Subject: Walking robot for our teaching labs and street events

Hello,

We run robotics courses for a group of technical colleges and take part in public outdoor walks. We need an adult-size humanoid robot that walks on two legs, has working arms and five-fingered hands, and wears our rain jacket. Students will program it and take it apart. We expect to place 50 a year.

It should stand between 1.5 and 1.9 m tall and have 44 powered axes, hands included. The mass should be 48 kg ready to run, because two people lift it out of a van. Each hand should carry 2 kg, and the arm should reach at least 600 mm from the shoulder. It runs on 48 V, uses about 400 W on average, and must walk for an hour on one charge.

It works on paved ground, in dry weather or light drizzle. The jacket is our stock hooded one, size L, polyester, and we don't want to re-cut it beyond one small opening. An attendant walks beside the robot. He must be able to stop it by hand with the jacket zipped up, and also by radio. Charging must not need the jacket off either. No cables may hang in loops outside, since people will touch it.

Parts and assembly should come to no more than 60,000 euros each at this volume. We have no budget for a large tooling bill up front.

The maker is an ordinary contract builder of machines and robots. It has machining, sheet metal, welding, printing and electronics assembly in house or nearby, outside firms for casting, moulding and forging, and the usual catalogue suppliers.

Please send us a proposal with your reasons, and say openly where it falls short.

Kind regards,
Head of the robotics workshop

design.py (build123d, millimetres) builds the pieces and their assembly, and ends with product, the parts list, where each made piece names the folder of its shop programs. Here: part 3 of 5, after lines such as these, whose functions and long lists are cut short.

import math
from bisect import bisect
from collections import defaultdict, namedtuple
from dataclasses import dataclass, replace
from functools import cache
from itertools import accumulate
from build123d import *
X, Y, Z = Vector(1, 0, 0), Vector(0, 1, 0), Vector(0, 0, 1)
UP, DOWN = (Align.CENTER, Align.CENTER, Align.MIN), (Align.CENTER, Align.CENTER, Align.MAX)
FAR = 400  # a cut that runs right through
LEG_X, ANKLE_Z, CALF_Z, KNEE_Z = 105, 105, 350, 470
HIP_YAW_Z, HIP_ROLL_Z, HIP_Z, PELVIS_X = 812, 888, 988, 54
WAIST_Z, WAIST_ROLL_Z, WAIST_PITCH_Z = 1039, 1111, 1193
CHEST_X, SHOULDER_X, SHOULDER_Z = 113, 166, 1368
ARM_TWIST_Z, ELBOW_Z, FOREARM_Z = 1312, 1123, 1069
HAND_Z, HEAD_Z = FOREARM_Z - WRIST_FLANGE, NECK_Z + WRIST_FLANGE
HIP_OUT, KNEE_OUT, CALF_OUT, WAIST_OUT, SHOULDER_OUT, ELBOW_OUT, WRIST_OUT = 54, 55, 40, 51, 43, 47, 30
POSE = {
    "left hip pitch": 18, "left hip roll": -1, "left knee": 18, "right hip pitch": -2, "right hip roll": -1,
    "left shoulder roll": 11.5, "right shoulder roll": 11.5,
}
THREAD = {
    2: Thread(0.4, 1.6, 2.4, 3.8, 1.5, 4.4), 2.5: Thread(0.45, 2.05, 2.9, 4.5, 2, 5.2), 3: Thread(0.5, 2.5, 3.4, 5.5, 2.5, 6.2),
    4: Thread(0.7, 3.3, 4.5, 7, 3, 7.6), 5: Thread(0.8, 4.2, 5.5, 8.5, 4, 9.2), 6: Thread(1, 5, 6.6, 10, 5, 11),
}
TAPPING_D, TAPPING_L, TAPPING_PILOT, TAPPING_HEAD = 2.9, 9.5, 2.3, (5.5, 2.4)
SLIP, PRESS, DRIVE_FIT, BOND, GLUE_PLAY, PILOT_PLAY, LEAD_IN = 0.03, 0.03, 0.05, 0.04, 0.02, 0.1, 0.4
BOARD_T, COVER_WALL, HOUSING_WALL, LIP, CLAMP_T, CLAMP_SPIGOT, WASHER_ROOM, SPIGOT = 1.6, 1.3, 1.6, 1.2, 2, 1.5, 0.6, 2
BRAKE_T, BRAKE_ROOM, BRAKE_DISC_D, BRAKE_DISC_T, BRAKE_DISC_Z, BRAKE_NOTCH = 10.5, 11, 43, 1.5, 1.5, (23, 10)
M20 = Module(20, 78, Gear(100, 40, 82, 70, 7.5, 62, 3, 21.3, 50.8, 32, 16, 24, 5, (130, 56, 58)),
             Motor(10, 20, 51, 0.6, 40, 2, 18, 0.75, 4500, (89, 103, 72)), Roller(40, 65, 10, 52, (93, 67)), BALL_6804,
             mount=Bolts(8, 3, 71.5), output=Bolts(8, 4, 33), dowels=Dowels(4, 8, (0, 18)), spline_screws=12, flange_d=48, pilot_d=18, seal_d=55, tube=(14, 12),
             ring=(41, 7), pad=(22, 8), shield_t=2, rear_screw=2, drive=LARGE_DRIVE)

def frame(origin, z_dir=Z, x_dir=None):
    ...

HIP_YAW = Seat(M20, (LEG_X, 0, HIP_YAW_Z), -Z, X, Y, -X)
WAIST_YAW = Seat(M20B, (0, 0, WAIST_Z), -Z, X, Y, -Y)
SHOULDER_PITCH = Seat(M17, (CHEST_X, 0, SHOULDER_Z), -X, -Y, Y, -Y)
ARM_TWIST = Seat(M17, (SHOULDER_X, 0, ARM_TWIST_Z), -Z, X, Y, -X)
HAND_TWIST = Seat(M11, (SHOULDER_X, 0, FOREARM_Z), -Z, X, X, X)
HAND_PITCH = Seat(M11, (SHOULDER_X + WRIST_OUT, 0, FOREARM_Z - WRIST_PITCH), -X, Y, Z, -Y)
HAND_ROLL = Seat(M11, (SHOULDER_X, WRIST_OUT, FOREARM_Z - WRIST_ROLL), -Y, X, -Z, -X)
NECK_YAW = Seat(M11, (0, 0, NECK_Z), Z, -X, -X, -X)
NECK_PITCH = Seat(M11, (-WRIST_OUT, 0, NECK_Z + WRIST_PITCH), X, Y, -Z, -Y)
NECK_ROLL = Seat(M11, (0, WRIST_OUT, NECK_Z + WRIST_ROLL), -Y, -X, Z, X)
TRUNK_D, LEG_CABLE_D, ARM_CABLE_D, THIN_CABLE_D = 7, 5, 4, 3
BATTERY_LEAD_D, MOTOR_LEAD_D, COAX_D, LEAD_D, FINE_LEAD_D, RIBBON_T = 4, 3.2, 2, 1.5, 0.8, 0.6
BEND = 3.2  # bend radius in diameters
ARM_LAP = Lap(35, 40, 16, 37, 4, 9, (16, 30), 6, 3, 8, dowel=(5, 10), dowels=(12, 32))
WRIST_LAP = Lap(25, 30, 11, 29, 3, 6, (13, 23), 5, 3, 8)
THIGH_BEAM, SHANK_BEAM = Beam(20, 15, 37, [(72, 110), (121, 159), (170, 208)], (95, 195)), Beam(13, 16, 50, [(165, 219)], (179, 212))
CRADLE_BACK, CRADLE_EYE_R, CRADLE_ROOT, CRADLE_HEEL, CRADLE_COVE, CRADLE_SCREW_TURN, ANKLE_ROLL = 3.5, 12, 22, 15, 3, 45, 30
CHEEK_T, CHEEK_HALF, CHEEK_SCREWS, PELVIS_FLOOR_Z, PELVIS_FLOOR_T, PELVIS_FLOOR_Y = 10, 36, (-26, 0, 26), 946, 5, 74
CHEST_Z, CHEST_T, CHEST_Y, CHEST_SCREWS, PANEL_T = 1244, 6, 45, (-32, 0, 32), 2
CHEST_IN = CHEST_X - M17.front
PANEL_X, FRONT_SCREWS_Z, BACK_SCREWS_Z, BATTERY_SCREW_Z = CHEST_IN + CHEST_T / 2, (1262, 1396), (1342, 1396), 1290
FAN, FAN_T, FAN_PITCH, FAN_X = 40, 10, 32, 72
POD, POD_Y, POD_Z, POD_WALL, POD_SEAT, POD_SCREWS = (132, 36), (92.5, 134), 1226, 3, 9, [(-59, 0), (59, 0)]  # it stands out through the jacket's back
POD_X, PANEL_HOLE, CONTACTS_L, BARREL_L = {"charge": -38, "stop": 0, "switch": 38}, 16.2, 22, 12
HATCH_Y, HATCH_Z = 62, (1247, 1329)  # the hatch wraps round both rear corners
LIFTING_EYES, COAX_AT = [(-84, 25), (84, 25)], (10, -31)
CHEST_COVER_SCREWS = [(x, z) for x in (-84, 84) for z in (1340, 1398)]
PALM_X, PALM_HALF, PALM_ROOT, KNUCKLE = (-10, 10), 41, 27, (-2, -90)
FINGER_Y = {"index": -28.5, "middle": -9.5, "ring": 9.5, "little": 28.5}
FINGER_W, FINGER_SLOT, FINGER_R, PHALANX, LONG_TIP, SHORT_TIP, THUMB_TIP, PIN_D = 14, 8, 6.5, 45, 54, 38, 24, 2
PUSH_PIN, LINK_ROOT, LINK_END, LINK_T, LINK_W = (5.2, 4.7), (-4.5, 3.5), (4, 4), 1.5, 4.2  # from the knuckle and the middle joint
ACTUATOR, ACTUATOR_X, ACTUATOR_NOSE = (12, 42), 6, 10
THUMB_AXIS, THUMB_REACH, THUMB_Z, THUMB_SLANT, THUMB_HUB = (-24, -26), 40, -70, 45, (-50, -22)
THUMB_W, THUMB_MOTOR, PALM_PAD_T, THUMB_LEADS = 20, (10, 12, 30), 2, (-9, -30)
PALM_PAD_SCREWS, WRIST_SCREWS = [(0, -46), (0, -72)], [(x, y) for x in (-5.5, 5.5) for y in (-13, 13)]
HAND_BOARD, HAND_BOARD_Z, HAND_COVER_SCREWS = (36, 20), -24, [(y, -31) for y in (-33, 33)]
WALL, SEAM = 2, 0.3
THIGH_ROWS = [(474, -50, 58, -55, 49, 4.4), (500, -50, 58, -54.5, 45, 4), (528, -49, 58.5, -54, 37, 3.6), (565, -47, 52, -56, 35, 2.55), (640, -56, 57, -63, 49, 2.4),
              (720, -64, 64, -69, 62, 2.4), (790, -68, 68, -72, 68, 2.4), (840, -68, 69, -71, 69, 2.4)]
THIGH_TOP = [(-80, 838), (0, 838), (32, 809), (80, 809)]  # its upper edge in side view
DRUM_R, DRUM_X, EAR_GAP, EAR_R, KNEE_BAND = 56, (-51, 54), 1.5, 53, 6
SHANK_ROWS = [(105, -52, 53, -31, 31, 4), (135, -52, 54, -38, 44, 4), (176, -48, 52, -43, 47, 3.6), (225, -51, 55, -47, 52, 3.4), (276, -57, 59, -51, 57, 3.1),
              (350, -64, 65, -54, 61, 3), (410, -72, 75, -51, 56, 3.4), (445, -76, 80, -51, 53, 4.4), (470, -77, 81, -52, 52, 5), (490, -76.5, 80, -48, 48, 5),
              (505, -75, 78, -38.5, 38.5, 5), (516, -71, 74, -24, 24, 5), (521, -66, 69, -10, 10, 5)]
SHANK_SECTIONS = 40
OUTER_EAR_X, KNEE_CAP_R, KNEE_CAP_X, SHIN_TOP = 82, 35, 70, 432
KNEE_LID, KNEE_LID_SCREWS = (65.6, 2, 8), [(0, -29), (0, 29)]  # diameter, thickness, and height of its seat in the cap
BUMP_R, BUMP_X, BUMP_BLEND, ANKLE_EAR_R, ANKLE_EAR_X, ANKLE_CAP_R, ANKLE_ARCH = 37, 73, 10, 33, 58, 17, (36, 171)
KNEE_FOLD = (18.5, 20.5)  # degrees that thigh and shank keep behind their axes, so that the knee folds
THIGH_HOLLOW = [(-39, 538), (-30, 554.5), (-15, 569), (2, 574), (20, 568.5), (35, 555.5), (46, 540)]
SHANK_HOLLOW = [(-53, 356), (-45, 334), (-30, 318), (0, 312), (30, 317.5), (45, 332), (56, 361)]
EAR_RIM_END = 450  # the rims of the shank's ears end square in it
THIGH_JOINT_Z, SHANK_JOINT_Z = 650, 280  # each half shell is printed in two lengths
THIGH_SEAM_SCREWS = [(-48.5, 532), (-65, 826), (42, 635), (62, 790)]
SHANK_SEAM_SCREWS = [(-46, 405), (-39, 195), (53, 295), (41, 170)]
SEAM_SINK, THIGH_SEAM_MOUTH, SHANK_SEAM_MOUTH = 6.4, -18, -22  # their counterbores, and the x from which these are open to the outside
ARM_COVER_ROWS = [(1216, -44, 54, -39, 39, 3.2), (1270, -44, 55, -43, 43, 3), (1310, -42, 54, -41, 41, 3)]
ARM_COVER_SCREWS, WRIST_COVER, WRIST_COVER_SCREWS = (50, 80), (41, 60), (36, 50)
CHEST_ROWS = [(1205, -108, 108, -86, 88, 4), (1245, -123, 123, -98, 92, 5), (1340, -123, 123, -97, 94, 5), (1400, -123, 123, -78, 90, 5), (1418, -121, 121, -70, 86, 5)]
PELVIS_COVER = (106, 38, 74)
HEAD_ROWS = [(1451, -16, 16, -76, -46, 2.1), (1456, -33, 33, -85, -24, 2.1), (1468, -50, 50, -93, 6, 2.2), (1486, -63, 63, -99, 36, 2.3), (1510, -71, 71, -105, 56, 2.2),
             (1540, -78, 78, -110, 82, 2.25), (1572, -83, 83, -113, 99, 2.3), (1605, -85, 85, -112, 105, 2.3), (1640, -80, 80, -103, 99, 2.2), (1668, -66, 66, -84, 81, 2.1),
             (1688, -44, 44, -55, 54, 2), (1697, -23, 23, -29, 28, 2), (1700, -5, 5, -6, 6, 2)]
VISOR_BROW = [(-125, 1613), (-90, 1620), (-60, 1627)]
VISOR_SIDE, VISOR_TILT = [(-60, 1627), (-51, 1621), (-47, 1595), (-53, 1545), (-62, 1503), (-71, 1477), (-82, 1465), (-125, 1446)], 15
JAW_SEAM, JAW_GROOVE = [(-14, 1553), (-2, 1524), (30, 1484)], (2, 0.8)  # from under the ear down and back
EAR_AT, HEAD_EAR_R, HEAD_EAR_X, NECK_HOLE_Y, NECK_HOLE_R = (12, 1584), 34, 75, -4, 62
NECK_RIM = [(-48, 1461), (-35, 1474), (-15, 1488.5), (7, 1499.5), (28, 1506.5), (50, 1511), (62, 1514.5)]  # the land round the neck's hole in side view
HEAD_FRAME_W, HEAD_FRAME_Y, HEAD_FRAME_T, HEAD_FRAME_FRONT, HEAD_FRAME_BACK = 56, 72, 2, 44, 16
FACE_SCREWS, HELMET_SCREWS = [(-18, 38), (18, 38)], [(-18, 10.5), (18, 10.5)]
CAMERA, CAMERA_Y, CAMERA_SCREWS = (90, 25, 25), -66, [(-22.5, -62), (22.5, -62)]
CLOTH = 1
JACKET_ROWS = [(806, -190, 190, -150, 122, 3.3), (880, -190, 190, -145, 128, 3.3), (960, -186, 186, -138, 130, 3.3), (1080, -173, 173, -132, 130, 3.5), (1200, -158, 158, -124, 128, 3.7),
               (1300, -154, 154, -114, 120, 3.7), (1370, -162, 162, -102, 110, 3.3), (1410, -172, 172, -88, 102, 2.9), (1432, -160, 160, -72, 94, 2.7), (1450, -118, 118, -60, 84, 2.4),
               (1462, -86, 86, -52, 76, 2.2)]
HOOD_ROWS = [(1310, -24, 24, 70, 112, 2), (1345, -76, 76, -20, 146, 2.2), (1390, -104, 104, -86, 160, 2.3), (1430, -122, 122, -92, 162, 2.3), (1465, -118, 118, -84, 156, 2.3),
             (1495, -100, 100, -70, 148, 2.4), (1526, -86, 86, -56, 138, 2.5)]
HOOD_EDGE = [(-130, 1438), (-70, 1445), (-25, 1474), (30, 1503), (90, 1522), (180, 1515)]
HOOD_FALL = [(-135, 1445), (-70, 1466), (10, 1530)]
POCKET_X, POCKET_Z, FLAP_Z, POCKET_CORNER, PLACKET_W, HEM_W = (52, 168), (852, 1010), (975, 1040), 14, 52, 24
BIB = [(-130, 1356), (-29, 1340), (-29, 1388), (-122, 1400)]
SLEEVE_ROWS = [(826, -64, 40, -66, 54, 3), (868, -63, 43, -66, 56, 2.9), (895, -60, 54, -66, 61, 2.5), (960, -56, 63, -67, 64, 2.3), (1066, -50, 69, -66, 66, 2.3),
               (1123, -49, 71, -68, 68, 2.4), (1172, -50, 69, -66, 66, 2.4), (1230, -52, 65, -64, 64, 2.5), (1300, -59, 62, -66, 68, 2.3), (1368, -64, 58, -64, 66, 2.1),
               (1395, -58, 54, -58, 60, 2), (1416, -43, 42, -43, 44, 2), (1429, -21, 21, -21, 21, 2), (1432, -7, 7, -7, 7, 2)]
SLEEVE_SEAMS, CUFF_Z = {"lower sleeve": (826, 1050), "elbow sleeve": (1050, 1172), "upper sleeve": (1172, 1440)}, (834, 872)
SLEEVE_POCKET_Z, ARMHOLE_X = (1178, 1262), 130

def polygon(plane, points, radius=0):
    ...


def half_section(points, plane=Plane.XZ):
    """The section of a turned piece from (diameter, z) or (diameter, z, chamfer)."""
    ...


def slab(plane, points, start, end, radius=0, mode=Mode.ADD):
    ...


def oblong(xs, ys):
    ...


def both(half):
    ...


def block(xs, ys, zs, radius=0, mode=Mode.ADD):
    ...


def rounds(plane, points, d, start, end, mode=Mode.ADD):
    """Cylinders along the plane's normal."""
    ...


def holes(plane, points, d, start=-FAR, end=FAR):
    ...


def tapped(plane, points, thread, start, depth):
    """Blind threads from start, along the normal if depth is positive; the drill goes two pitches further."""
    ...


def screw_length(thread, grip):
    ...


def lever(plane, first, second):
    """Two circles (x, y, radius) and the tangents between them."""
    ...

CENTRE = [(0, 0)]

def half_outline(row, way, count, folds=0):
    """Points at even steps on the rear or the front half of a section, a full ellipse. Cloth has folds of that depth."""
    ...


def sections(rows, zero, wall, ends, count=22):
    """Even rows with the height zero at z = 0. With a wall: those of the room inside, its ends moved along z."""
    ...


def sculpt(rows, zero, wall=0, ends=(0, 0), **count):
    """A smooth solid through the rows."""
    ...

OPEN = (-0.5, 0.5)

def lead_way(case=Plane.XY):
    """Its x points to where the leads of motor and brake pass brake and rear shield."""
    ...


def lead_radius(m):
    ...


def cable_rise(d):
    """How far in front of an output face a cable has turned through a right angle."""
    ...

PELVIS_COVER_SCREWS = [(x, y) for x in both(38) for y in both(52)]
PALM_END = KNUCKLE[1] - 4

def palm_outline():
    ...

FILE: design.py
def make_palm():
    """The finger actuators lie in pockets under the back cover; five lugs carry the knuckle pin and the links' pin."""
    (x, z), (size, length) = KNUCKLE, ACTUATOR
    nose, floor = z + ACTUATOR_NOSE, x + ACTUATOR_X - size / 2
    with BuildPart() as palm:
        slab(Plane.YZ, palm_outline(), *PALM_X)
        for y in FINGER_Y.values():
            slab(Plane.YZ, oblong((y - FINGER_W / 2 - 0.2, y + FINGER_W / 2 + 0.2), (PALM_END - 9, nose - 1.5)), -FAR, FAR, 2.6, Mode.SUBTRACT)
            slab(Plane.YZ, oblong((y - size / 2 - 0.05, y + size / 2 + 0.05), (nose, nose + length + 0.1)), floor, FAR, 2.6, Mode.SUBTRACT)
            slab(Plane.YZ, oblong((y - 2.75, y + 2.75), (nose - 6, nose + 6)), floor + 3, FAR, mode=Mode.SUBTRACT)
        slab(Plane.YZ, oblong(both(HAND_BOARD[0] / 2 + 2), (HAND_BOARD_Z - 12, HAND_BOARD_Z + 12)), floor - 4, FAR, 3.2, Mode.SUBTRACT)
        slab(Plane.YZ, oblong(both(31), (nose + length - 3, nose + length + 5.5)), PALM_X[1] - 5, FAR, 2.6, Mode.SUBTRACT)  # way for the leads
        for u, v in (KNUCKLE, (x + LINK_ROOT[0], z + LINK_ROOT[1])):  # the pins are pressed into the outer lugs and lie in slots of the inner ones
            holes(Plane.XZ, [(u, v)], PIN_D)
            block((-FAR, u + PIN_D / 2 + 0.05), both(FINGER_Y["little"]), (v - 1.15, v + 1.15), mode=Mode.SUBTRACT)
        tapped(Plane.XY, WRIST_SCREWS, 3, 0, -6)
        holes(Plane.XY, CENTRE, 6.5, HAND_BOARD_Z, 0)
        tapped(Plane.YZ, HAND_COVER_SCREWS, 2.5, PALM_X[1], -5)
        tapped(Plane.YZ, PALM_PAD_SCREWS, 2.5, PALM_X[0], 5)
        holes(Plane.YZ, [(y, THUMB_LEADS[1]) for y in both(THUMB_LEADS[0])], 4.5)
    return palm.part


def make_hand_back():
    back = PALM_X[1]
    with BuildPart() as cover:
        slab(Plane.YZ, palm_outline(), back, back + 7, 5)
        with BuildSketch():
            with Locations((back - 3, 0)):
                Ellipse(9, PALM_HALF + 8)
        extrude(amount=-FAR, mode=Mode.INTERSECT)
        slab(Plane.XZ, [(back + 1.2, PALM_END - 1), (back + 8, PALM_END - 1), (back + 8, PALM_END + 18)], -FAR, FAR, mode=Mode.SUBTRACT)
        holes(Plane.YZ, HAND_COVER_SCREWS, THREAD[2.5].clear)
        holes(Plane.YZ, HAND_COVER_SCREWS, THREAD[2.5].sink, back + 2, FAR)
    return cover.part


def make_palm_pad():
    """Covers the inside of the palm; its ball holds the thumb's swing motor and upper pivot."""
    (x, y), face, (low, high) = THUMB_AXIS, PALM_X[0], THUMB_HUB
    end = KNUCKLE[1] + ACTUATOR_NOSE
    with BuildPart() as pad:
        slab(Plane.YZ, [(v, max(z, end)) for v, z in palm_outline()], face - PALM_PAD_T, face)
        for zs in ((end, low - SEAM), (high + SEAM, high + 9)):
            block((x - 7.5, x + 7.5), (y - 8.5, y + 8.5), zs, 4)
            block((x, face), (y - 6.5, y + 8.5), zs)
        block((x - THUMB_MOTOR[0] / 2 - BOND, x + THUMB_MOTOR[0] / 2 + BOND), (y - THUMB_MOTOR[1] / 2 - BOND, y + THUMB_MOTOR[1] / 2 + BOND), (end, low - 1.5), mode=Mode.SUBTRACT)
        holes(Plane.XY, [THUMB_AXIS], 4.2, end, low)
        holes(Plane.XY, [THUMB_AXIS], PIN_D + BOND, high, 0)
        holes(Plane.YZ, PALM_PAD_SCREWS, THREAD[2.5].clear)
        holes(Plane.YZ, [THUMB_LEADS], 4.5)
    return pad.part


def make_phalanx():
    """A channel about the knuckle: the actuator pushes the pin in its ear, and the link runs inside it."""
    side = [(-3.4, 2.2), (7.8, 8.8), (FINGER_R, -PHALANX), (-FINGER_R, -PHALANX), (-FINGER_R, -10), (-2.4, -5.2)]
    with BuildPart() as phalanx:
        with BuildSketch(Plane.XZ) as profile:
            Polygon(*side[::-1], align=None)
            fillet([v for v in profile.vertices() if v.Y > 1 - PHALANX], 2.6)
            with Locations((0, -PHALANX)):
                Circle(FINGER_R)
        extrude(amount=FINGER_W / 2, both=True)
        block((-FAR, 5), both(FINGER_SLOT / 2), both(FAR), mode=Mode.SUBTRACT)
        for zs in ((-9, 20), (-70, 17 - PHALANX)):
            slab(Plane.YZ, oblong(both(FINGER_SLOT / 2), zs), 0, FAR, 2.6, Mode.SUBTRACT)
        holes(Plane.XZ, CENTRE, PIN_D + 0.1)
        holes(Plane.XZ, [PUSH_PIN, (0, -PHALANX)], PIN_D)
    return phalanx.part


def make_fingertip(length):
    curl = length / 9
    rows = [(-length, -curl - 1.5, 1.5 - curl, -1.5, 1.5, 2), (2 - length, -curl - 4, 4 - curl, -4.5, 4.5, 2), (7 - length, -curl - 5, 7 - curl, -6.5, 6.5, 2.2),
            (-length / 2, -7.5, 8, -7.5, 7.5, 2.6), (-FINGER_R - 0.5, -7, 7.5, -7.5, 7.5, 3)]
    with BuildPart() as tip:
        add(sculpt(rows, 0))
        slab(Plane.XZ, [(-4, 2), (6.4, 7.4), (5.5, -12), (-4, -12)], *both(FINGER_SLOT / 2 - 0.2), 2)
        block((-FAR, FAR), both(LINK_T / 2 + 0.2), (0.2 - FINGER_R, FAR), mode=Mode.SUBTRACT)
        holes(Plane.XZ, CENTRE, PIN_D + 0.2)
        holes(Plane.XZ, [LINK_END], PIN_D + BOND)
    return tip.part


def make_finger_link():
    ends = [LINK_ROOT, (LINK_END[0], LINK_END[1] - PHALANX)]
    with BuildPart() as link:
        extrude(lever(Plane.XY, *[(*end, LINK_W / 2) for end in ends]), LINK_T, dir=Z)
        holes(Plane.XY, ends, PIN_D + 0.1)
    return link.part


def make_actuator_case():
    size, length = ACTUATOR
    with BuildPart() as case:
        slab(Plane.YZ, oblong(both(size / 2), (0, length)), *both(size / 2), 2.7)
        holes(Plane.XY, CENTRE, 3.05, 0, 20)
    return case.part


def make_actuator_rod():
    """Its slotted head takes the finger's pin at z = 0."""
    with BuildPart() as rod:
        Box(7, 3, 4.8)
        Cylinder(1.45, 22, align=UP)
        with BuildSketch(Plane.XZ):
            SlotCenterToCenter(3, PIN_D + 0.1)
        extrude(amount=FAR, both=True, mode=Mode.SUBTRACT)
    return rod.part


def make_thumb_base():
    """Built about the thumb's knuckle; its actuator lies aslant, and its hub swings on the palm."""
    low, high = (z - THUMB_Z for z in THUMB_HUB)
    (size, length), slant = ACTUATOR, Plane(Rot(0, -THUMB_SLANT, 0))
    with BuildPart() as base:
        slab(Plane.XZ, [(-THUMB_REACH - 5, low), (-THUMB_REACH - 5, high), (-29, high), (6, 13), (5, -4.5), (-3, -4.5), (-27, low)], *both(THUMB_W / 2), 2)
        slab(slant, oblong(both(FAR), both(FINGER_W / 2 + 0.2)), -FAR, ACTUATOR_NOSE - 1.5, mode=Mode.SUBTRACT)
        slab(slant, oblong((ACTUATOR_X - size / 2, 30), both(size / 2 + 0.15)), ACTUATOR_NOSE, ACTUATOR_NOSE + length + 0.5, mode=Mode.SUBTRACT)
        slab(slant, oblong((ACTUATOR_X - 2, 30), both(2)), 0, ACTUATOR_NOSE + 1, mode=Mode.SUBTRACT)
        holes(Plane.XZ, [(0, 0), LINK_ROOT], PIN_D + BOND)
        holes(Plane.XY, [(-THUMB_REACH, 0)], PIN_D + 0.2, high - 6, high)
        extrude(flatted(frame((-THUMB_REACH, 0, low)), BOND), 7.5, mode=Mode.SUBTRACT)
    return base.part


def flatted(plane, play=0):
    """The 3 mm D shaft of an N20 gear motor."""
    with BuildSketch(plane) as shaft:
        Circle(1.5 + play)
        with Locations((0, 2 + play)):
            Rectangle(4, 2, mode=Mode.SUBTRACT)
    return shaft.sketch


def make_thumb_motor():
    with BuildPart() as motor:
        Box(*THUMB_MOTOR, align=DOWN)
        holes(Plane.XY, CENTRE, 3.05, -4, 0)
    return motor.part


def make_thumb_shaft():
    with BuildPart() as shaft:
        extrude(flatted(Plane.XY), 8.5)
        Cylinder(1.5, 4, align=DOWN)
    return shaft.part


def make_hand_board():
    with BuildPart() as board:
        Box(*HAND_BOARD, BOARD_T, align=UP)
        with Locations((0, 0, BOARD_T)), GridLocations(11, 1, 3, 1):
            Box(7, 7, 1.2, align=UP)
        for y, height in ((7.5, 7), (-7.5, 12)):
            block(both(HAND_BOARD[0] / 2 - 12), (y - 2.5, y + 2.5), (BOARD_T, BOARD_T + height))
    return board.part


# ================================================================ Skin
def fold(degrees, way):
    """All that lies behind a plane through the knee's axis, in side view."""
    return [(0, 0), (FAR * math.tan(math.radians(degrees)), way * FAR), (FAR, way * FAR), (FAR, 0)]


def bow(plane, points, zero, corners=()):
    """A smooth curve through (across, height), closed straight or round some corners."""
    points, corners = ([(u, z - zero) for u, z in spots] for spots in (points, corners))
    with BuildSketch(plane) as sketch:
        with BuildLine():
            Spline(*points)
            Polyline(points[-1], *corners, points[0])
        make_face()
    return sketch.sketch


def boss(z, radius, start, end, edge):
    """A round swelling along x whose outer edge is rounded."""
    with BuildPart() as swelling:
        rounds(Plane.YZ, [(0, z)], 2 * radius, start, end)
        fillet(swelling.edges().filter_by(GeomType.CIRCLE).sort_by(Axis.X)[-1 if end > start else 0], edge)
    return swelling.part


def shell_fixings(seam, beam, way):
    """Places in side view of the screws across the seam and of those through the frame, and the frame's face."""
    return [(y, z - KNEE_Z) for y, z in seam], [(0, way * x) for x in beam.screws], KNEE_OUT - beam.outer


def leave_bosses(seam, frame_screws, face):
    holes(Plane.YZ, seam, 9.5, -FAR, 11)
    holes(Plane.YZ, frame_screws, 9, face, FAR)


def drill_bosses(seam, frame_screws, face, mouth):
    """Each counterbore opens into a notch while the skin over it is still 1 thick."""
    holes(Plane.YZ, seam, SEAM_SINK, mouth, -2.5)
    with BuildSketch(Plane.YZ.offset(mouth)) as notches:
        with Locations(*[(y + math.copysign(SEAM_SINK, y), z) for y, z in seam]):
            SlotCenterToCenter(2 * SEAM_SINK, SEAM_SINK)
    extrude(notches.sketch, FAR, dir=-X, mode=Mode.SUBTRACT)
    holes(Plane.YZ, seam, 3.3, -2.5, 0)
    holes(Plane.YZ, seam, TAPPING_PILOT, 0, 9)
    holes(Plane.YZ, frame_screws, TAPPING_PILOT, face, face + 8)


@cache
def thigh_shell():
    """About the knee's centre: the thigh narrows, flares and runs into the drum. At the drum's outer end the frame's ring shows as a bright band."""
    fixings = shell_fixings(THIGH_SEAM_SCREWS, THIGH_BEAM, 1)
    with BuildPart() as room:
        add(sculpt(THIGH_ROWS, KNEE_Z, WALL, OPEN))
        leave_bosses(*fixings)
    with BuildPart() as shell:
        add(sculpt(THIGH_ROWS, KNEE_Z))
        rounds(Plane.YZ, CENTRE, 2 * DRUM_R, *DRUM_X)
        holes(Plane.YZ, CENTRE, 2 * (DRUM_R - WALL))
        holes(Plane.YZ, CENTRE, 2 * DRUM_R + EAR_GAP, DRUM_X[1] - KNEE_BAND, FAR)
        add(room.part, mode=Mode.SUBTRACT)
        slab(Plane.YZ, [*fold(KNEE_FOLD[0], 1)[:3], (FAR, FAR / 3)], -FAR, FAR, mode=Mode.SUBTRACT)
        slab(Plane.YZ, [(y, z - KNEE_Z) for y, z in THIGH_TOP] + [(80, FAR), (-80, FAR)], -FAR, FAR, mode=Mode.SUBTRACT)
        extrude(bow(Plane.XZ, THIGH_HOLLOW, KNEE_Z), FAR, dir=Y, mode=Mode.SUBTRACT)
        drill_bosses(*fixings, THIGH_SEAM_MOUTH)
    return shell.part


def shank_swellings(wall):
    calf, ankle = CALF_Z - KNEE_Z, ANKLE_Z - KNEE_Z
    return [boss(0, EAR_R - wall, 40, OUTER_EAR_X - wall, 9 - wall), boss(calf, BUMP_R - wall, 30, BUMP_X - wall, 11 - wall),
            boss(ankle, ANKLE_EAR_R - wall, 20, ANKLE_EAR_X - wall, 9 - wall), boss(ankle, ANKLE_EAR_R - wall, -20, wall - ANKLE_EAR_X, 9 - wall)]


@cache
def shank_shell():
    """About the knee's centre: two ears beside the drum that flow into the calf, with the bump over the crank, two ears at the ankle."""
    fixings, (arch, arch_top), ankle = shell_fixings(SHANK_SEAM_SCREWS, SHANK_BEAM, -1), ANKLE_ARCH, ANKLE_Z - KNEE_Z
    fork = DRUM_X[0] - EAR_GAP, DRUM_X[1] + EAR_GAP
    with BuildPart() as room:
        add(sculpt(SHANK_ROWS, KNEE_Z, WALL, (OPEN[0], -WALL), count=SHANK_SECTIONS))
        add(shank_swellings(WALL))
        leave_bosses(*fixings)
    with BuildPart() as shell:
        add(sculpt(SHANK_ROWS, KNEE_Z, count=SHANK_SECTIONS))
        knee_ear, bump, *ankle_ears = shank_swellings(0)
        add(bump)
        fillet(shell.edges(Select.NEW), BUMP_BLEND)
        add([knee_ear, *ankle_ears])
        add(room.part, mode=Mode.SUBTRACT)
        holes(Plane.YZ, CENTRE, 2 * (DRUM_R + EAR_GAP), *fork)
        block(fork, both(FAR), (SHIN_TOP - KNEE_Z, FAR), mode=Mode.SUBTRACT)
        with BuildSketch(Plane.YZ.offset(fork[0] - 2)):
            add(polygon(Plane.XY, fold(KNEE_FOLD[1], -1)))
            Circle(EAR_R + 0.4, mode=Mode.SUBTRACT)
            add(polygon(Plane.XY, oblong((KNEE_CAP_R, FAR), (-EAR_R, EAR_RIM_END - KNEE_Z))))
        extrude(amount=fork[1] - fork[0] + 6, dir=X, mode=Mode.SUBTRACT)
        slab(Plane.XZ, oblong(both(arch), (-FAR - 50, arch_top - KNEE_Z)), 0, FAR, 22, Mode.SUBTRACT)
        slab(Plane.XZ, oblong(both(arch + 11), (-FAR - 50, ankle + 38)), -FAR, FAR, 12, Mode.SUBTRACT)
        holes(Plane.YZ, CENTRE, 2 * KNEE_CAP_R + 0.2, KNEE_CAP_X, FAR)
        holes(Plane.YZ, [(0, ankle)], 2 * ANKLE_CAP_R + 0.2, 0, FAR)
        extrude(bow(Plane.XZ, SHANK_HOLLOW, KNEE_Z), FAR, dir=Y, mode=Mode.SUBTRACT)
        drill_bosses(*fixings, SHANK_SEAM_MOUTH)
    return shell.part


def part_of(whole, xs=both(FAR), ys=both(FAR), zs=both(2 * FAR)):
    with BuildPart() as part:
        add(whole)
        block(xs, ys, zs, mode=Mode.INTERSECT)
    return part.part


def quarter(shell, joint, outer, upper):
    return part_of(shell, xs=(0, FAR) if outer else (-FAR, 0), zs=(joint - KNEE_Z, 2 * FAR) if upper else (-2 * FAR, joint - KNEE_Z))


@cache
def make_thigh_shell(outer, upper):
    return quarter(thigh_shell(), THIGH_JOINT_Z, outer, upper)


@cache
def make_shank_shell(outer, upper):
    return quarter(shank_shell(), SHANK_JOINT_Z, outer, upper)

def make_knee_cap():
    """A dark dish in the outer ear; the cable comes out of its centre and leaves through its wall. Two posts carry the lid."""
    d, top = 2 * KNEE_CAP_R, OUTER_EAR_X - KNEE_CAP_X
    with BuildPart() as cap:
        revolve(half_section([(24, -4), (d, -4), (d, top), (d + 6, top), (d + 6, top + 1.2, 0.5), (d - 3, top + 1.2), (d - 5, -2.5), (24, -2.5)]), Axis.Z)
        rounds(Plane.XY, KNEE_LID_SCREWS, 9, -3, KNEE_LID[2])
        holes(Plane.YZ, [(0, KNEE_OUT + cable_rise(LEG_CABLE_D) - KNEE_CAP_X)], LEG_CABLE_D + 3, 0, FAR)
        holes(Plane.XY, KNEE_LID_SCREWS, TAPPING_PILOT, 0, KNEE_LID[2])
    return cap.part


def make_knee_lid():
    """Closes the cap over the cable."""
    with BuildPart() as lid:
        rounds(Plane.XY, CENTRE, KNEE_LID[0], 0, KNEE_LID[1])
        holes(Plane.XY, KNEE_LID_SCREWS, THREAD[3].clear)
    return lid.part


def make_ankle_cap():
    d = 2 * ANKLE_CAP_R
    with BuildPart() as cap:
        revolve(half_section([(0, -4), (d, -4), (d, 0), (d + 5, 0), (d + 5, 1.2, 0.5), (d - 3, 1.2), (d - 5, -2.5), (12, -2.5), (10, 0), (0, 0)]), Axis.Z)
    return cap.part


def cover_posts(points, face):
    """Sunk screws through a cover's posts, along x."""
    holes(Plane.YZ, points, THREAD[3].clear, 0, FAR)
    holes(Plane.YZ, points, THREAD[3].sink, face + 3, FAR)


def make_upper_arm_cover():
    screws, face = [(0, -z) for z in ARM_COVER_SCREWS], ARM_LAP.outer + ARM_LAP.plate_t
    with BuildPart() as room:
        add(sculpt(ARM_COVER_ROWS, ARM_TWIST_Z, WALL - 0.4, OPEN))
        holes(Plane.YZ, screws, 10, face, FAR)
    with BuildPart() as cover:
        add(sculpt(ARM_COVER_ROWS, ARM_TWIST_Z))
        add(room.part, mode=Mode.SUBTRACT)
        cover_posts(screws, face)
    return cover.part


def make_twist_cover():
    """Round the twist module of each forearm and of the neck."""
    (radius, length), screws, face = WRIST_COVER, [(0, z) for z in WRIST_COVER_SCREWS], WRIST_LAP.outer + WRIST_LAP.plate_t
    with BuildPart() as cover:
        rounds(Plane.XY, CENTRE, 2 * radius, 2, length)
        holes(Plane.XY, CENTRE, 2 * (radius - WALL) + 0.8)
        rounds(Plane.YZ, screws, 10, face, radius - 1)
        cover_posts(screws, face)
    return cover.part


@cache
def chest_shell():
    """About the shoulders' axis"""
    screws, face = [(x, z - SHOULDER_Z) for x, z in CHEST_COVER_SCREWS], CHEST_Y + PANEL_T
    battery, pod = [(x, BATTERY_SCREW_Z - SHOULDER_Z) for x in both(PANEL_X)], frame((0, POD_Y[0], POD_Z - SHOULDER_Z), Y)
    with BuildPart() as room:
        add(sculpt(CHEST_ROWS, SHOULDER_Z, WALL - 0.4, (-0.5, -WALL)))
        for way in (-1, 1):
            holes(Plane.XZ, screws + battery * (way < 0), 10, way * face, way * FAR)
    with BuildPart() as shell:
        add(sculpt(CHEST_ROWS, SHOULDER_Z))
        add(room.part, mode=Mode.SUBTRACT)
        slab(pod, pod_outline(), -POD_SEAT, 0, 8)
        slab(pod, oblong(both(POD_SCREWS[1][0] - 7), both(12)), -2 * POD_SEAT, 0, 5, Mode.SUBTRACT)
        holes(pod, POD_SCREWS, THREAD[3].clear, -POD_SEAT, 0)
        holes(pod, POD_SCREWS, THREAD[3].sink, -2 * POD_SEAT, -2.5)
        holes(Plane.XY, LIFTING_EYES, 30, 0, FAR)
        holes(Plane.XY, CENTRE, 2 * WRIST_COVER[0] + 4, 0, FAR)
        for way in (-1, 1):
            slab(Plane.YZ, oblong(both(52), (-52, FAR)), *sorted((way * CHEST_IN, way * FAR)), 40, Mode.SUBTRACT)
            holes(Plane.XZ, screws + battery * (way < 0), THREAD[3].sink + 0.4, way * (face + 3), way * FAR)
            for x in both(FAN_X):
                for z in (-14, -7, 0, 7, 14):
                    slab(Plane.XZ, oblong((x - 18, x + 18), (z - 2, z + 2)), *sorted((way * face, way * FAR)), mode=Mode.SUBTRACT)
        holes(Plane.XZ, screws, THREAD[3].clear)
        holes(Plane.XZ, battery, THREAD[3].clear, -FAR, 0)
    return shell.part


def hatch_room(play):
    """The part of the chest's skin that is the hatch, and its posts."""
    low, high = below_shoulder(HATCH_Z)
    with BuildPart() as room:
        slab(Plane.YZ, oblong((HATCH_Y - play, FAR), (low - play, high + play)), -FAR, FAR, 3 + play)
        block(both(CHEST_X + WALL), (CHEST_Y, HATCH_Y), (low + 10, high - 10))
    return room.part


def make_chest_cover(front):
    with BuildPart() as cover:
        add(part_of(chest_shell(), ys=(-FAR, -SEAM) if front else (0, FAR)))
        if not front:
            add(hatch_room(SEAM), mode=Mode.SUBTRACT)
    return cover.part


def make_battery_hatch():
    """Its posts stand on the battery's ears: the same two screws hold both"""
    with BuildPart() as hatch:
        add(chest_shell())
        add(hatch_room(0), mode=Mode.INTERSECT)
    return hatch.part


def pod_outline(play=0):
    return oblong(both(POD[0] / 2 + play), both(POD[1] / 2 + play))


def make_switch_pod():
    """Brings stop button, main switch and charging socket out of the jacket"""
    height = POD_Y[1] - POD_Y[0]
    with BuildPart() as pod:
        slab(Plane.XY, pod_outline(), 0, height, 8)
        fillet(pod.edges().group_by(Axis.Z)[-1], 2)
        block(both(POD_SCREWS[1][0] - 4), both(POD[1] / 2 - POD_WALL), (0, height - POD_WALL), 5, Mode.SUBTRACT)
        holes(Plane.XY, [(x, 0) for x in POD_X.values()], PANEL_HOLE)
        holes(Plane.XY, POD_SCREWS, TAPPING_PILOT, 0, 9)
    return pod.part


def make_pelvis_cover():
    """One stands on each end of the pelvis floor"""
    width, start, end = PELVIS_COVER
    height = WAIST_Z - M20.front - PELVIS_FLOOR_Z - PELVIS_FLOOR_T - SEAM
    screws = [(x, y) for x, y in PELVIS_COVER_SCREWS if y > 0]
    with BuildPart() as cover:
        for wall, mode in ((0, Mode.ADD), (WALL, Mode.SUBTRACT)):
            slab(Plane.YZ, [(0, -20), (end - wall, -20), (end - wall, height - 35), (end - wall - 20, height + 10), (0, height + 10)], *both(width / 2 - wall), 8, mode)
        block(both(FAR), (start, FAR), (0, height), mode=Mode.INTERSECT)
        for x, y in screws:
            block(sorted((x - math.copysign(5, x), math.copysign(width / 2, x))), (start, y + 5), (0, 10))
        holes(Plane.XY, screws, TAPPING_PILOT, 0, 8)
    return cover.part


# ---------------------------------------------------------------- Head, about its flange
def jaw_seam():
    """The groove behind each cheek."""
    width, depth = JAW_GROOVE
    with BuildPart() as groove:
        with BuildSketch(Plane.YZ):
            SlotArc(Edge.make_three_point_arc(*[(y, z - HEAD_Z) for y, z in JAW_SEAM]), width)
        extrude(amount=FAR, both=True)
        add(sculpt(HEAD_ROWS, HEAD_Z, depth), mode=Mode.SUBTRACT)
    return groove.part


@cache
def head_shell():
    ear = [(EAR_AT[0], EAR_AT[1] - HEAD_Z)]
    with BuildPart() as room:
        add(sculpt(HEAD_ROWS, HEAD_Z, WALL, (WALL, -WALL)))
        for way, screws in ((-1, HELMET_SCREWS), (1, FACE_SCREWS)):
            holes(Plane.XZ, screws, 10, way * HEAD_FRAME_Y, way * FAR)
            holes(Plane.YZ, ear, 2 * (HEAD_EAR_R + WALL), way * (HEAD_EAR_X - WALL), way * FAR)
    with BuildPart() as shell:
        add(sculpt(HEAD_ROWS, HEAD_Z))
        add(jaw_seam(), mode=Mode.SUBTRACT)
        add(room.part, mode=Mode.SUBTRACT)
        holes(Plane.XY, [(0, NECK_HOLE_Y)], 2 * NECK_HOLE_R, -FAR, -70)
        extrude(bow(Plane.YZ.offset(-FAR), NECK_RIM, HEAD_Z, [(NECK_RIM[-1][0], NECK_RIM[0][1])]), 2 * FAR, dir=X, mode=Mode.SUBTRACT)
        for way in (-1, 1):
            holes(Plane.YZ, ear, 2 * HEAD_EAR_R, way * HEAD_EAR_X, way * FAR)
        holes(Plane.YZ, ear, HEAD_EAR_R + 0.2)
        holes(Plane.XZ, FACE_SCREWS, TAPPING_PILOT, HEAD_FRAME_Y, HEAD_FRAME_Y + 9.5)
        holes(Plane.XZ, HELMET_SCREWS, THREAD[3].clear, -FAR, 0)
        holes(Plane.XZ, HELMET_SCREWS, THREAD[3].sink, -FAR, -HEAD_FRAME_Y - 3)
    return shell.part


def visor_outline():
    brow, side = ([(y, z - HEAD_Z) for y, z in points] for points in (VISOR_BROW, VISOR_SIDE))
    with BuildSketch(Plane.YZ) as face:
        with BuildLine():
            ThreePointArc(*brow)
            Spline(*side)
            Line(side[-1], brow[0])
        make_face()
    return face.sketch


def make_visor():
    with BuildPart() as visor:
        add(head_shell())
        extrude(visor_outline(), FAR, both=True, mode=Mode.INTERSECT)
    return visor.part


def make_helmet_front():
    with BuildPart() as helmet:
        add(part_of(head_shell(), ys=(-FAR, EAR_AT[0])))
        extrude(visor_outline(), FAR, both=True, mode=Mode.SUBTRACT)
    return helmet.part


def make_helmet_back():
    return part_of(head_shell(), ys=(EAR_AT[0], FAR))


def make_ear_cap():
    """A ring round a low dome."""
    d = 2 * HEAD_EAR_R - 3
    with BuildPart() as ear:
        with BuildSketch(Plane.XZ):
            with BuildLine():
                Polyline((0, 12), (0, 9), (HEAD_EAR_R / 2 - 2, 6), (HEAD_EAR_R / 2 - 2, -WALL), (HEAD_EAR_R / 2, -WALL), (HEAD_EAR_R / 2, 0), (d / 2, 0), (d / 2, 4),
                         (d / 2 - 7, 7.5), (d / 2 - 9, 5), (d / 2 - 11, 8))
                RadiusArc((0, 12), (d / 2 - 11, 8), 60)
            make_face()
        revolve(axis=Axis.Z)
    return ear.part


def make_head_frame():
    """A bent strip: the helmet's halves are screwed to its ends, the camera hangs under its front"""
    t, reach = HEAD_FRAME_T, HEAD_FRAME_Y
    with BuildPart() as strip:
        slab(Plane.YZ, oblong(both(reach), (0, FAR)), *both(HEAD_FRAME_W / 2), 2 * t)
        slab(Plane.YZ, oblong(both(reach - t), (t, FAR)), -FAR, FAR, t, Mode.SUBTRACT)
        for ys, height in (((-FAR, 0), HEAD_FRAME_FRONT), ((0, FAR), HEAD_FRAME_BACK)):
            block(both(FAR), ys, (height, 2 * FAR), mode=Mode.SUBTRACT)
        holes(Plane.XY, WRIST_SCREWS, 3)
        holes(Plane.XY, CAMERA_SCREWS, THREAD[3].clear)
        slab(Plane.XY, oblong(both(3), (-48, 4)), 0, t, 2.5, Mode.SUBTRACT)
        holes(Plane.XZ, FACE_SCREWS, THREAD[3].clear, 0, FAR)
        holes(Plane.XZ, HELMET_SCREWS, 3, -FAR, 0)
    return strip.part


def make_camera():
    width, depth, height = CAMERA
    with BuildPart() as camera:
        slab(Plane.XZ, oblong(both(width / 2), (-height, 0)), *both(depth / 2), 11)
        holes(Plane.XZ, [(x, -height / 2) for x in (-30, -10, 20, 33)], 9, depth / 2 - 1, FAR)
        holes(Plane.XY, [(x, y - CAMERA_Y) for x, y in CAMERA_SCREWS], 3, -6, 0)
    return camera.part


# ---------------------------------------------------------------- Jacket, about the shoulders' axis; its cloth is drawn 1 thick
FOLDS = 2.2


def drape(rows, wall, ends, folds, count, zs=(-math.inf, math.inf)):
    """Cloth through the rows, or through those that span the heights zs. Its folds are laid in small flat facets"""
    rows = sections(rows, SHOULDER_Z, wall, ends)
    low, high = (bisect([row[0] for row in rows], z - SHOULDER_Z) for z in zs)
    rings = [[point for way in (1, -1) for point in half_outline(row, way, count, folds)[0][:-1]] for row in rows[max(low - 1, 0):high + 1]]
    facets = [corners for a, b in zip(rings, rings[1:]) for k in range(2 * count) for corners in ((a[k - 1], a[k], b[k]), (a[k - 1], b[k], b[k - 1]))]
    return Solid(Shell([Face(Wire.make_polygon(corners)) for corners in (rings[0][::-1], *facets, rings[-1])]))


def patch(swollen, plane, points, radius):
    """A pocket, flap or band: what a slightly larger body has inside that outline."""
    with BuildPart() as cloth:
        add(swollen)
        slab(plane, points, 20, FAR, radius, Mode.INTERSECT)
    return cloth.part


def jacket_body(more=0, ends=(0, 0), **span):
    return drape(JACKET_ROWS, -more, ends, FOLDS, 30, **span)


def hood_body(wall=0, ends=(0, 0)):
    return drape(HOOD_ROWS, wall, ends, FOLDS, 20)


def sleeve_body(more=0, ends=(0, 0), **span):
    return drape(SLEEVE_ROWS, -more, ends, FOLDS / 2, 18, **span)


def below_shoulder(zs):
    return [z - SHOULDER_Z for z in zs]


def pocket_outline(xs, zs):
    """Its lower corners are cut off."""
    (left, right), (low, high), cut = xs, below_shoulder(zs), POCKET_CORNER
    return [(left, low + cut), (left + cut, low), (right - cut, low), (right, low + cut), (right, high), (left, high)]


def make_jacket():
    hem, pockets, flaps = JACKET_ROWS[0][0], jacket_body(8, zs=POCKET_Z), jacket_body(14, zs=FLAP_Z)
    band = hem + 1, hem + HEM_W
    arm = Pos(SHOULDER_X, 0, 0) * Rot(0, -POSE["left shoulder roll"], 0) * drape(SLEEVE_ROWS, -2.8, (0, 2.5), 0, 12, (ELBOW_Z, HEAD_Z))
    sewn_on = [patch(jacket_body(4), Plane.XZ, oblong(both(PLACKET_W / 2), below_shoulder((hem + 2, 1424))), 3), part_of(jacket_body(2, zs=band), zs=below_shoulder(band))]
    for xs in (sorted(way * x for x in POCKET_X) for way in (-1, 1)):
        sewn_on += [patch(pockets, Plane.XZ, pocket_outline(xs, POCKET_Z), 0), patch(flaps, Plane.XZ, pocket_outline((xs[0] - 3, xs[1] + 3), FLAP_Z), 0)]
    with BuildPart() as room:
        add(jacket_body(-CLOTH, OPEN))
        add(hood_body(2 * CLOTH, (2 * CLOTH, 0.5)))
        with Locations([(x, -10, CHEST_ROWS[-1][0] - SHOULDER_Z) for x in both(90)]):  # the yoke's lining lies on the chest cover
            Box(20, FAR, CLOTH, align=(Align.CENTER, Align.MAX, Align.MIN), mode=Mode.SUBTRACT)
    with BuildPart() as jacket:
        add(jacket_body())
        add([hood_body(), *sewn_on])
        add(room.part, mode=Mode.SUBTRACT)
        slab(Plane.YZ, [(y, z - SHOULDER_Z) for y, z in HOOD_EDGE] + [(180, FAR), (-130, FAR)], -FAR, FAR, mode=Mode.SUBTRACT)
        slab(Plane.XZ, [(x, z - SHOULDER_Z) for x, z in HOOD_FALL] + [(HOOD_FALL[0][0], FAR)], -FAR, FAR, mode=Mode.SUBTRACT)
        add([arm, arm.mirror(Plane.YZ)], mode=Mode.SUBTRACT)
        slab(frame((0, 0, POD_Z - SHOULDER_Z), Y), pod_outline(WALL), 0, FAR, 10, Mode.SUBTRACT)  # a hemmed opening for the switches
    return jacket.part


def make_bib():
    """The start number lies on the right breast."""
    span = BIB[1][1], BIB[3][1]
    with BuildPart() as bib:
        add(patch(jacket_body(1.5 * CLOTH, zs=span), Plane.XZ, [(x, z - SHOULDER_Z) for x, z in BIB], 0))
        add(jacket_body(zs=span), mode=Mode.SUBTRACT)
    return bib.part


@cache
def sleeve(pocket):
    low, high = below_shoulder(SLEEVE_POCKET_Z)
    armhole = Plane(Rot(0, POSE["left shoulder roll"], 0) * Plane.YZ.location)
    with BuildPart() as lining:  # it lies on the rim of the upper arm cover
        z, x0, x1, y0, y1, _ = ARM_COVER_ROWS[-1]
        block(both(FAR), both(FAR), below_shoulder((z, z + CLOTH)))
        block((x0 + 0.5, x1 - 0.5), (y0 + 0.5, y1 - 0.5), both(FAR), 32, Mode.SUBTRACT)
    with BuildPart() as cloth:
        add(sleeve_body())
        if pocket:
            add(patch(sleeve_body(6, zs=SLEEVE_POCKET_Z), Plane.YZ, oblong((-48, 36), (low, high - 10)), 8))
            add(patch(sleeve_body(9, zs=SLEEVE_POCKET_Z), Plane.YZ, oblong((-50, 38), (high - 28, high)), 5))
        add(part_of(sleeve_body(2, zs=CUFF_Z), zs=below_shoulder(CUFF_Z)))  # the inner cuff shows below it
        add(sleeve_body(-CLOTH, (-0.5, -CLOTH)) - lining.part, mode=Mode.SUBTRACT)
        slab(armhole, oblong(both(FAR), both(FAR)), -FAR, ARMHOLE_X - SHOULDER_X, mode=Mode.SUBTRACT)
    return cloth.part


@cache
def make_sleeve(part, pocket=False):
    """Only the left sleeve has a pocket."""
    return part_of(sleeve(pocket), zs=below_shoulder(SLEEVE_SEAMS[part]))


# ================================================================ Axes
Axle = namedtuple("Axle", "on moves at axis range speed")
SIDES = {"left ": 1, "right ": -1}
TRUNK_BODIES = ("pelvis", "waist", "waist cross", "chest", "neck", "neck cross", "head")


def flip(vector, side):
    x, y, z = vector
    return Vector(side * x, y, z)


def named(prefix, body):
    return body if body in TRUNK_BODIES else prefix + body


TRUNK_AXES = {
    "waist yaw": Axle("pelvis", "waist", WAIST_YAW.at, Z, (-90, 90), 180),
    "waist roll": Axle("waist", "waist cross", (0, 0, WAIST_ROLL_Z), Y, (-20, 20), 180),
    "waist pitch": Axle("waist cross", "chest", (0, 0, WAIST_PITCH_Z), X, (-30, 30), 180),
    "neck yaw": Axle("chest", "neck", NECK_YAW.at, Z, (-60, 60), 180),
    "neck pitch": Axle("neck", "neck cross", (0, 0, NECK_PITCH.at.Z), X, (-30, 30), 180),
    "neck roll": Axle("neck cross", "head", (0, 0, NECK_ROLL.at.Z), Y, (-20, 20), 180),
}
LIMB_AXES = {
    "hip pitch": Axle("pelvis", "hip", (LEG_X, 0, HIP_Z), -X, (-30, 100), 360),
    "hip roll": Axle("hip", "thigh link", (LEG_X, 0, HIP_ROLL_Z), -Y, (-10, 30), 360),
    "hip yaw": Axle("thigh link", "thigh", HIP_YAW.at, Z, (-30, 30), 270),
    "knee": Axle("thigh", "shank", (LEG_X, 0, KNEE_Z), X, (0, 140), 360),
    "ankle pitch": Axle("shank", "ankle", (LEG_X, 0, ANKLE_Z), -X, (-45, 30), 270),
    "ankle roll": Axle("ankle", "foot", (LEG_X, 0, ANKLE_Z), -Y, both(ANKLE_ROLL), 240),
    "shoulder pitch": Axle("chest", "shoulder", SHOULDER_PITCH.at, -X, (-60, 170), 240),
    "shoulder roll": Axle("shoulder", "arm link", (SHOULDER_X, 0, SHOULDER_Z), -Y, (-10, 150), 240),
    "arm twist": Axle("arm link", "upper arm", ARM_TWIST.at, Z, (-90, 90), 240),
    "elbow": Axle("upper arm", "elbow link", (SHOULDER_X, 0, ELBOW_Z), -X, (0, 130), 240),
    "wrist twist": Axle("elbow link", "forearm", HAND_TWIST.at, Z, (-90, 90), 360),
    "wrist pitch": Axle("forearm", "wrist", (SHOULDER_X, 0, HAND_PITCH.at.Z), -X, (-45, 45), 360),
    "wrist roll": Axle("wrist", "hand", (SHOULDER_X, 0, HAND_ROLL.at.Z), -Y, (-45, 45), 360),
}
AXES = TRUNK_AXES | {prefix + name: Axle(named(prefix, a.on), named(prefix, a.moves), flip(a.at, side), flip(a.axis, side) * side, a.range, a.speed)
                     for prefix, side in SIDES.items() for name, a in LIMB_AXES.items()}


def link_places(pose, sink=0):
    places = {"pelvis": Pos(0, 0, -sink)}
    for name, axle in AXES.items():
        places[axle.moves] = places[axle.on] * Location(Vector(axle.at), axle.axis, pose.get(name, 0)) * Pos(-Vector(axle.at))
    return places


def carried(place, point):
    return (place * Pos(Vector(point))).position


def turned(place, way):
    return carried(place, way) - place.position


def stance():
    pose, low, high = dict(POSE), POSE["right hip pitch"], 60
    height = lambda prefix: carried(link_places(pose)[prefix + "shank"], AXES[prefix + "ankle pitch"].at).Z
    for _ in range(24):
        pose["right knee"] = (low + high) / 2
        low, high = (low, pose["right knee"]) if height("right ") > height("left ") else (pose["right knee"], high)
    for prefix, side in SIDES.items():
        up = turned(link_places(pose)[prefix + "shank"].inverse(), Z)
        pose[prefix + "ankle pitch"], pose[prefix + "ankle roll"] = math.degrees(math.atan2(up.Y, up.Z)), -side * math.degrees(math.asin(up.X))
    return pose, height("left ") - ANKLE_Z


STANCE, SINK = stance()


# ================================================================ Putting it together
LINKS = link_places(STANCE, SINK)
COPIES, BODIES = defaultdict(list), defaultdict(list, pelvis=[])
JOINS, JOINTS, LOOPS, COUPLES, DRIVES, CABLES, TOOLS, SLINGS, BENDS = ([] for _ in range(9))


def listed(vector):
    return [round(v, 5) for v in vector]


class Bench:
    """Notes copies, joins and the steps of one sub-assembly. Places are given for the left side of the robot standing straight."""

    def __init__(self, prefix="", body=None):
        self.prefix, self.side, self.body, self.steps = prefix, SIDES.get(prefix, 1), body, []

    def link(self, body=None):
        return LINKS[named(self.prefix, body or self.body)]

    def point(self, point, body=None):
        return listed(carried(self.link(body), flip(point, self.side)))

    def way(self, way, body=None):
        return listed(turned(self.link(body), flip(way, self.side)))

    def copy(self, piece, plane, body=None, local=Pos()):
        plane = frame(*(flip(v, self.side) for v in (plane.origin, plane.z_dir, plane.x_dir)))
        COPIES[piece].append(self.link(body) * plane.location * local)
        name = f"{piece}-{len(COPIES[piece])}"
        BODIES[named(self.prefix, body or self.body)].append(name)
        return name

    def step(self, copies, way=None, travel=150):
        self.steps.append({"put": copies} | ({"from": self.way(way), "travel": travel} if way else {}))

    def put(self, piece, plane, way=None, body=None, join=(), travel=150):
        name = self.copy(piece, plane, body)
        self.step([name], way, travel)
        JOINS.extend([name, other, kind] for other, kind in zip(join[::2], join[1::2]))
        return name

    def handed(self, piece):
        return f"{self.prefix.capitalize() or 'Left '}{piece}"

    def screws(self, thread, grip, plane, points, z, way, body=None, length=None):
        """Screws whose heads bear at z on the plane, and which go in from that way along its normal."""
        piece = f"Cap screw M{thread}x{length or screw_length(thread, grip)}" if thread else "Tapping screw"
        self.step([self.copy(piece, frame(plane.from_local_coords((x, y, z)), plane.z_dir * way, plane.x_dir), body) for x, y in points], plane.z_dir * way, 28)

    def dowels(self, size, plane, points, way, into, body=None):
        """Pins that are pressed into a piece by half their length."""
        d, length = size
        pins = [self.copy(f"Pin {d}x{length}", Plane(plane.location * Pos(x, y, -length / 2)), body) for x, y in points]
        self.step(pins, way, 28)
        JOINS.extend([pin, into, "press"] for pin in pins)

    def aside(self, body=None):
        return Bench(self.prefix, body or self.body)

    def fit(self, name, other, way=None, travel=150):
        self.steps.append({"group": self.prefix + name, "steps": other.steps})
        self.step(["@" + self.prefix + name], way, travel)

    def joint(self, name, on, moves, at, axis, kind="hinge", **more):
        LINKS[self.prefix + moves] = self.link(on)
        JOINTS.append({"name": self.prefix + name, "type": kind, "on": named(self.prefix, on), "moves": self.prefix + moves, "at": self.point(at, on),
                       "axis": self.way(axis * (self.side if kind == "hinge" else 1), on), **more})

    def loop(self, first, second, at, axis, **more):
        LOOPS.append({"between": [self.prefix + first, self.prefix + second], "at": self.point(at), "axis": self.way(axis), **more})

    def cable(self, d, *stops, finish="dark grey rubber"):
        """A cable through (body, corner), each corner rounded."""
        stops = [(body, Vector(point)) for body, point in stops]
        ways = [(b - a).normalized() for (_, a), (_, b) in zip(stops, stops[1:])]
        through = [(*stops[0], ways[0])]
        for (body, corner), before, after in zip(stops[1:], ways, ways[1:]):
            back = BEND * d * math.tan(math.radians(before.get_angle(after)) / 2)
            through += [(body, corner - before * back, before), (body, corner + after * back, after)] if back > 1 else [(body, corner, (before + after).normalized())]
        through.append((*stops[-1], ways[-1]))
        through = [stop for stop, last in zip(through, [None, *through]) if not last or (stop[1] - last[1]).length > 1]
        CABLES.append({"d": d, "finish": finish, "through": [[named(self.prefix, b), self.point(p, b), self.way(w, b)] for b, p, w in through]})

    def leads(self, d, across, *stops, apart=0.6):
        """A red and a black core side by side."""
        for way, colour in ((1, "red"), (-1, "black")):
            self.cable(d, *((body, Vector(point) + across.normalized() * (way * apart * d)) for body, point in stops), finish=colour + " rubber")


JOINTS += [{"name": name, "type": "hinge", "on": a.on, "moves": a.moves, "at": listed(carried(LINKS[a.on], a.at)), "axis": listed(turned(LINKS[a.on], a.axis)),
            "range": [round(end - STANCE.get(name, 0), 1) for end in a.range]} for name, a in AXES.items()]


def wire_brake(bench, seat):
    """The motor's sleeved leads run through the brake's notch and the rear shield to the drive; the coil's two leads join them."""
    m, way = seat.m, lead_way(seat.case)
    at, r = lambda *point: (bench.body, way.from_local_coords(point)), lead_radius(m)
    bench.cable(MOTOR_LEAD_D, at(r + 3, 0, m.brake_z - 1), at(r + 0.5, 0, m.rear - SPIGOT), at(r + 0.5, 0, m.board_z), finish="black rubber")
    bench.leads(FINE_LEAD_D, way.y_dir, at(BRAKE_NOTCH[0], 0, m.brake_z + BRAKE_T / 2), at(r - 1.6, 0, m.rear - SPIGOT), at(r - 1.6, 0, m.board_z))
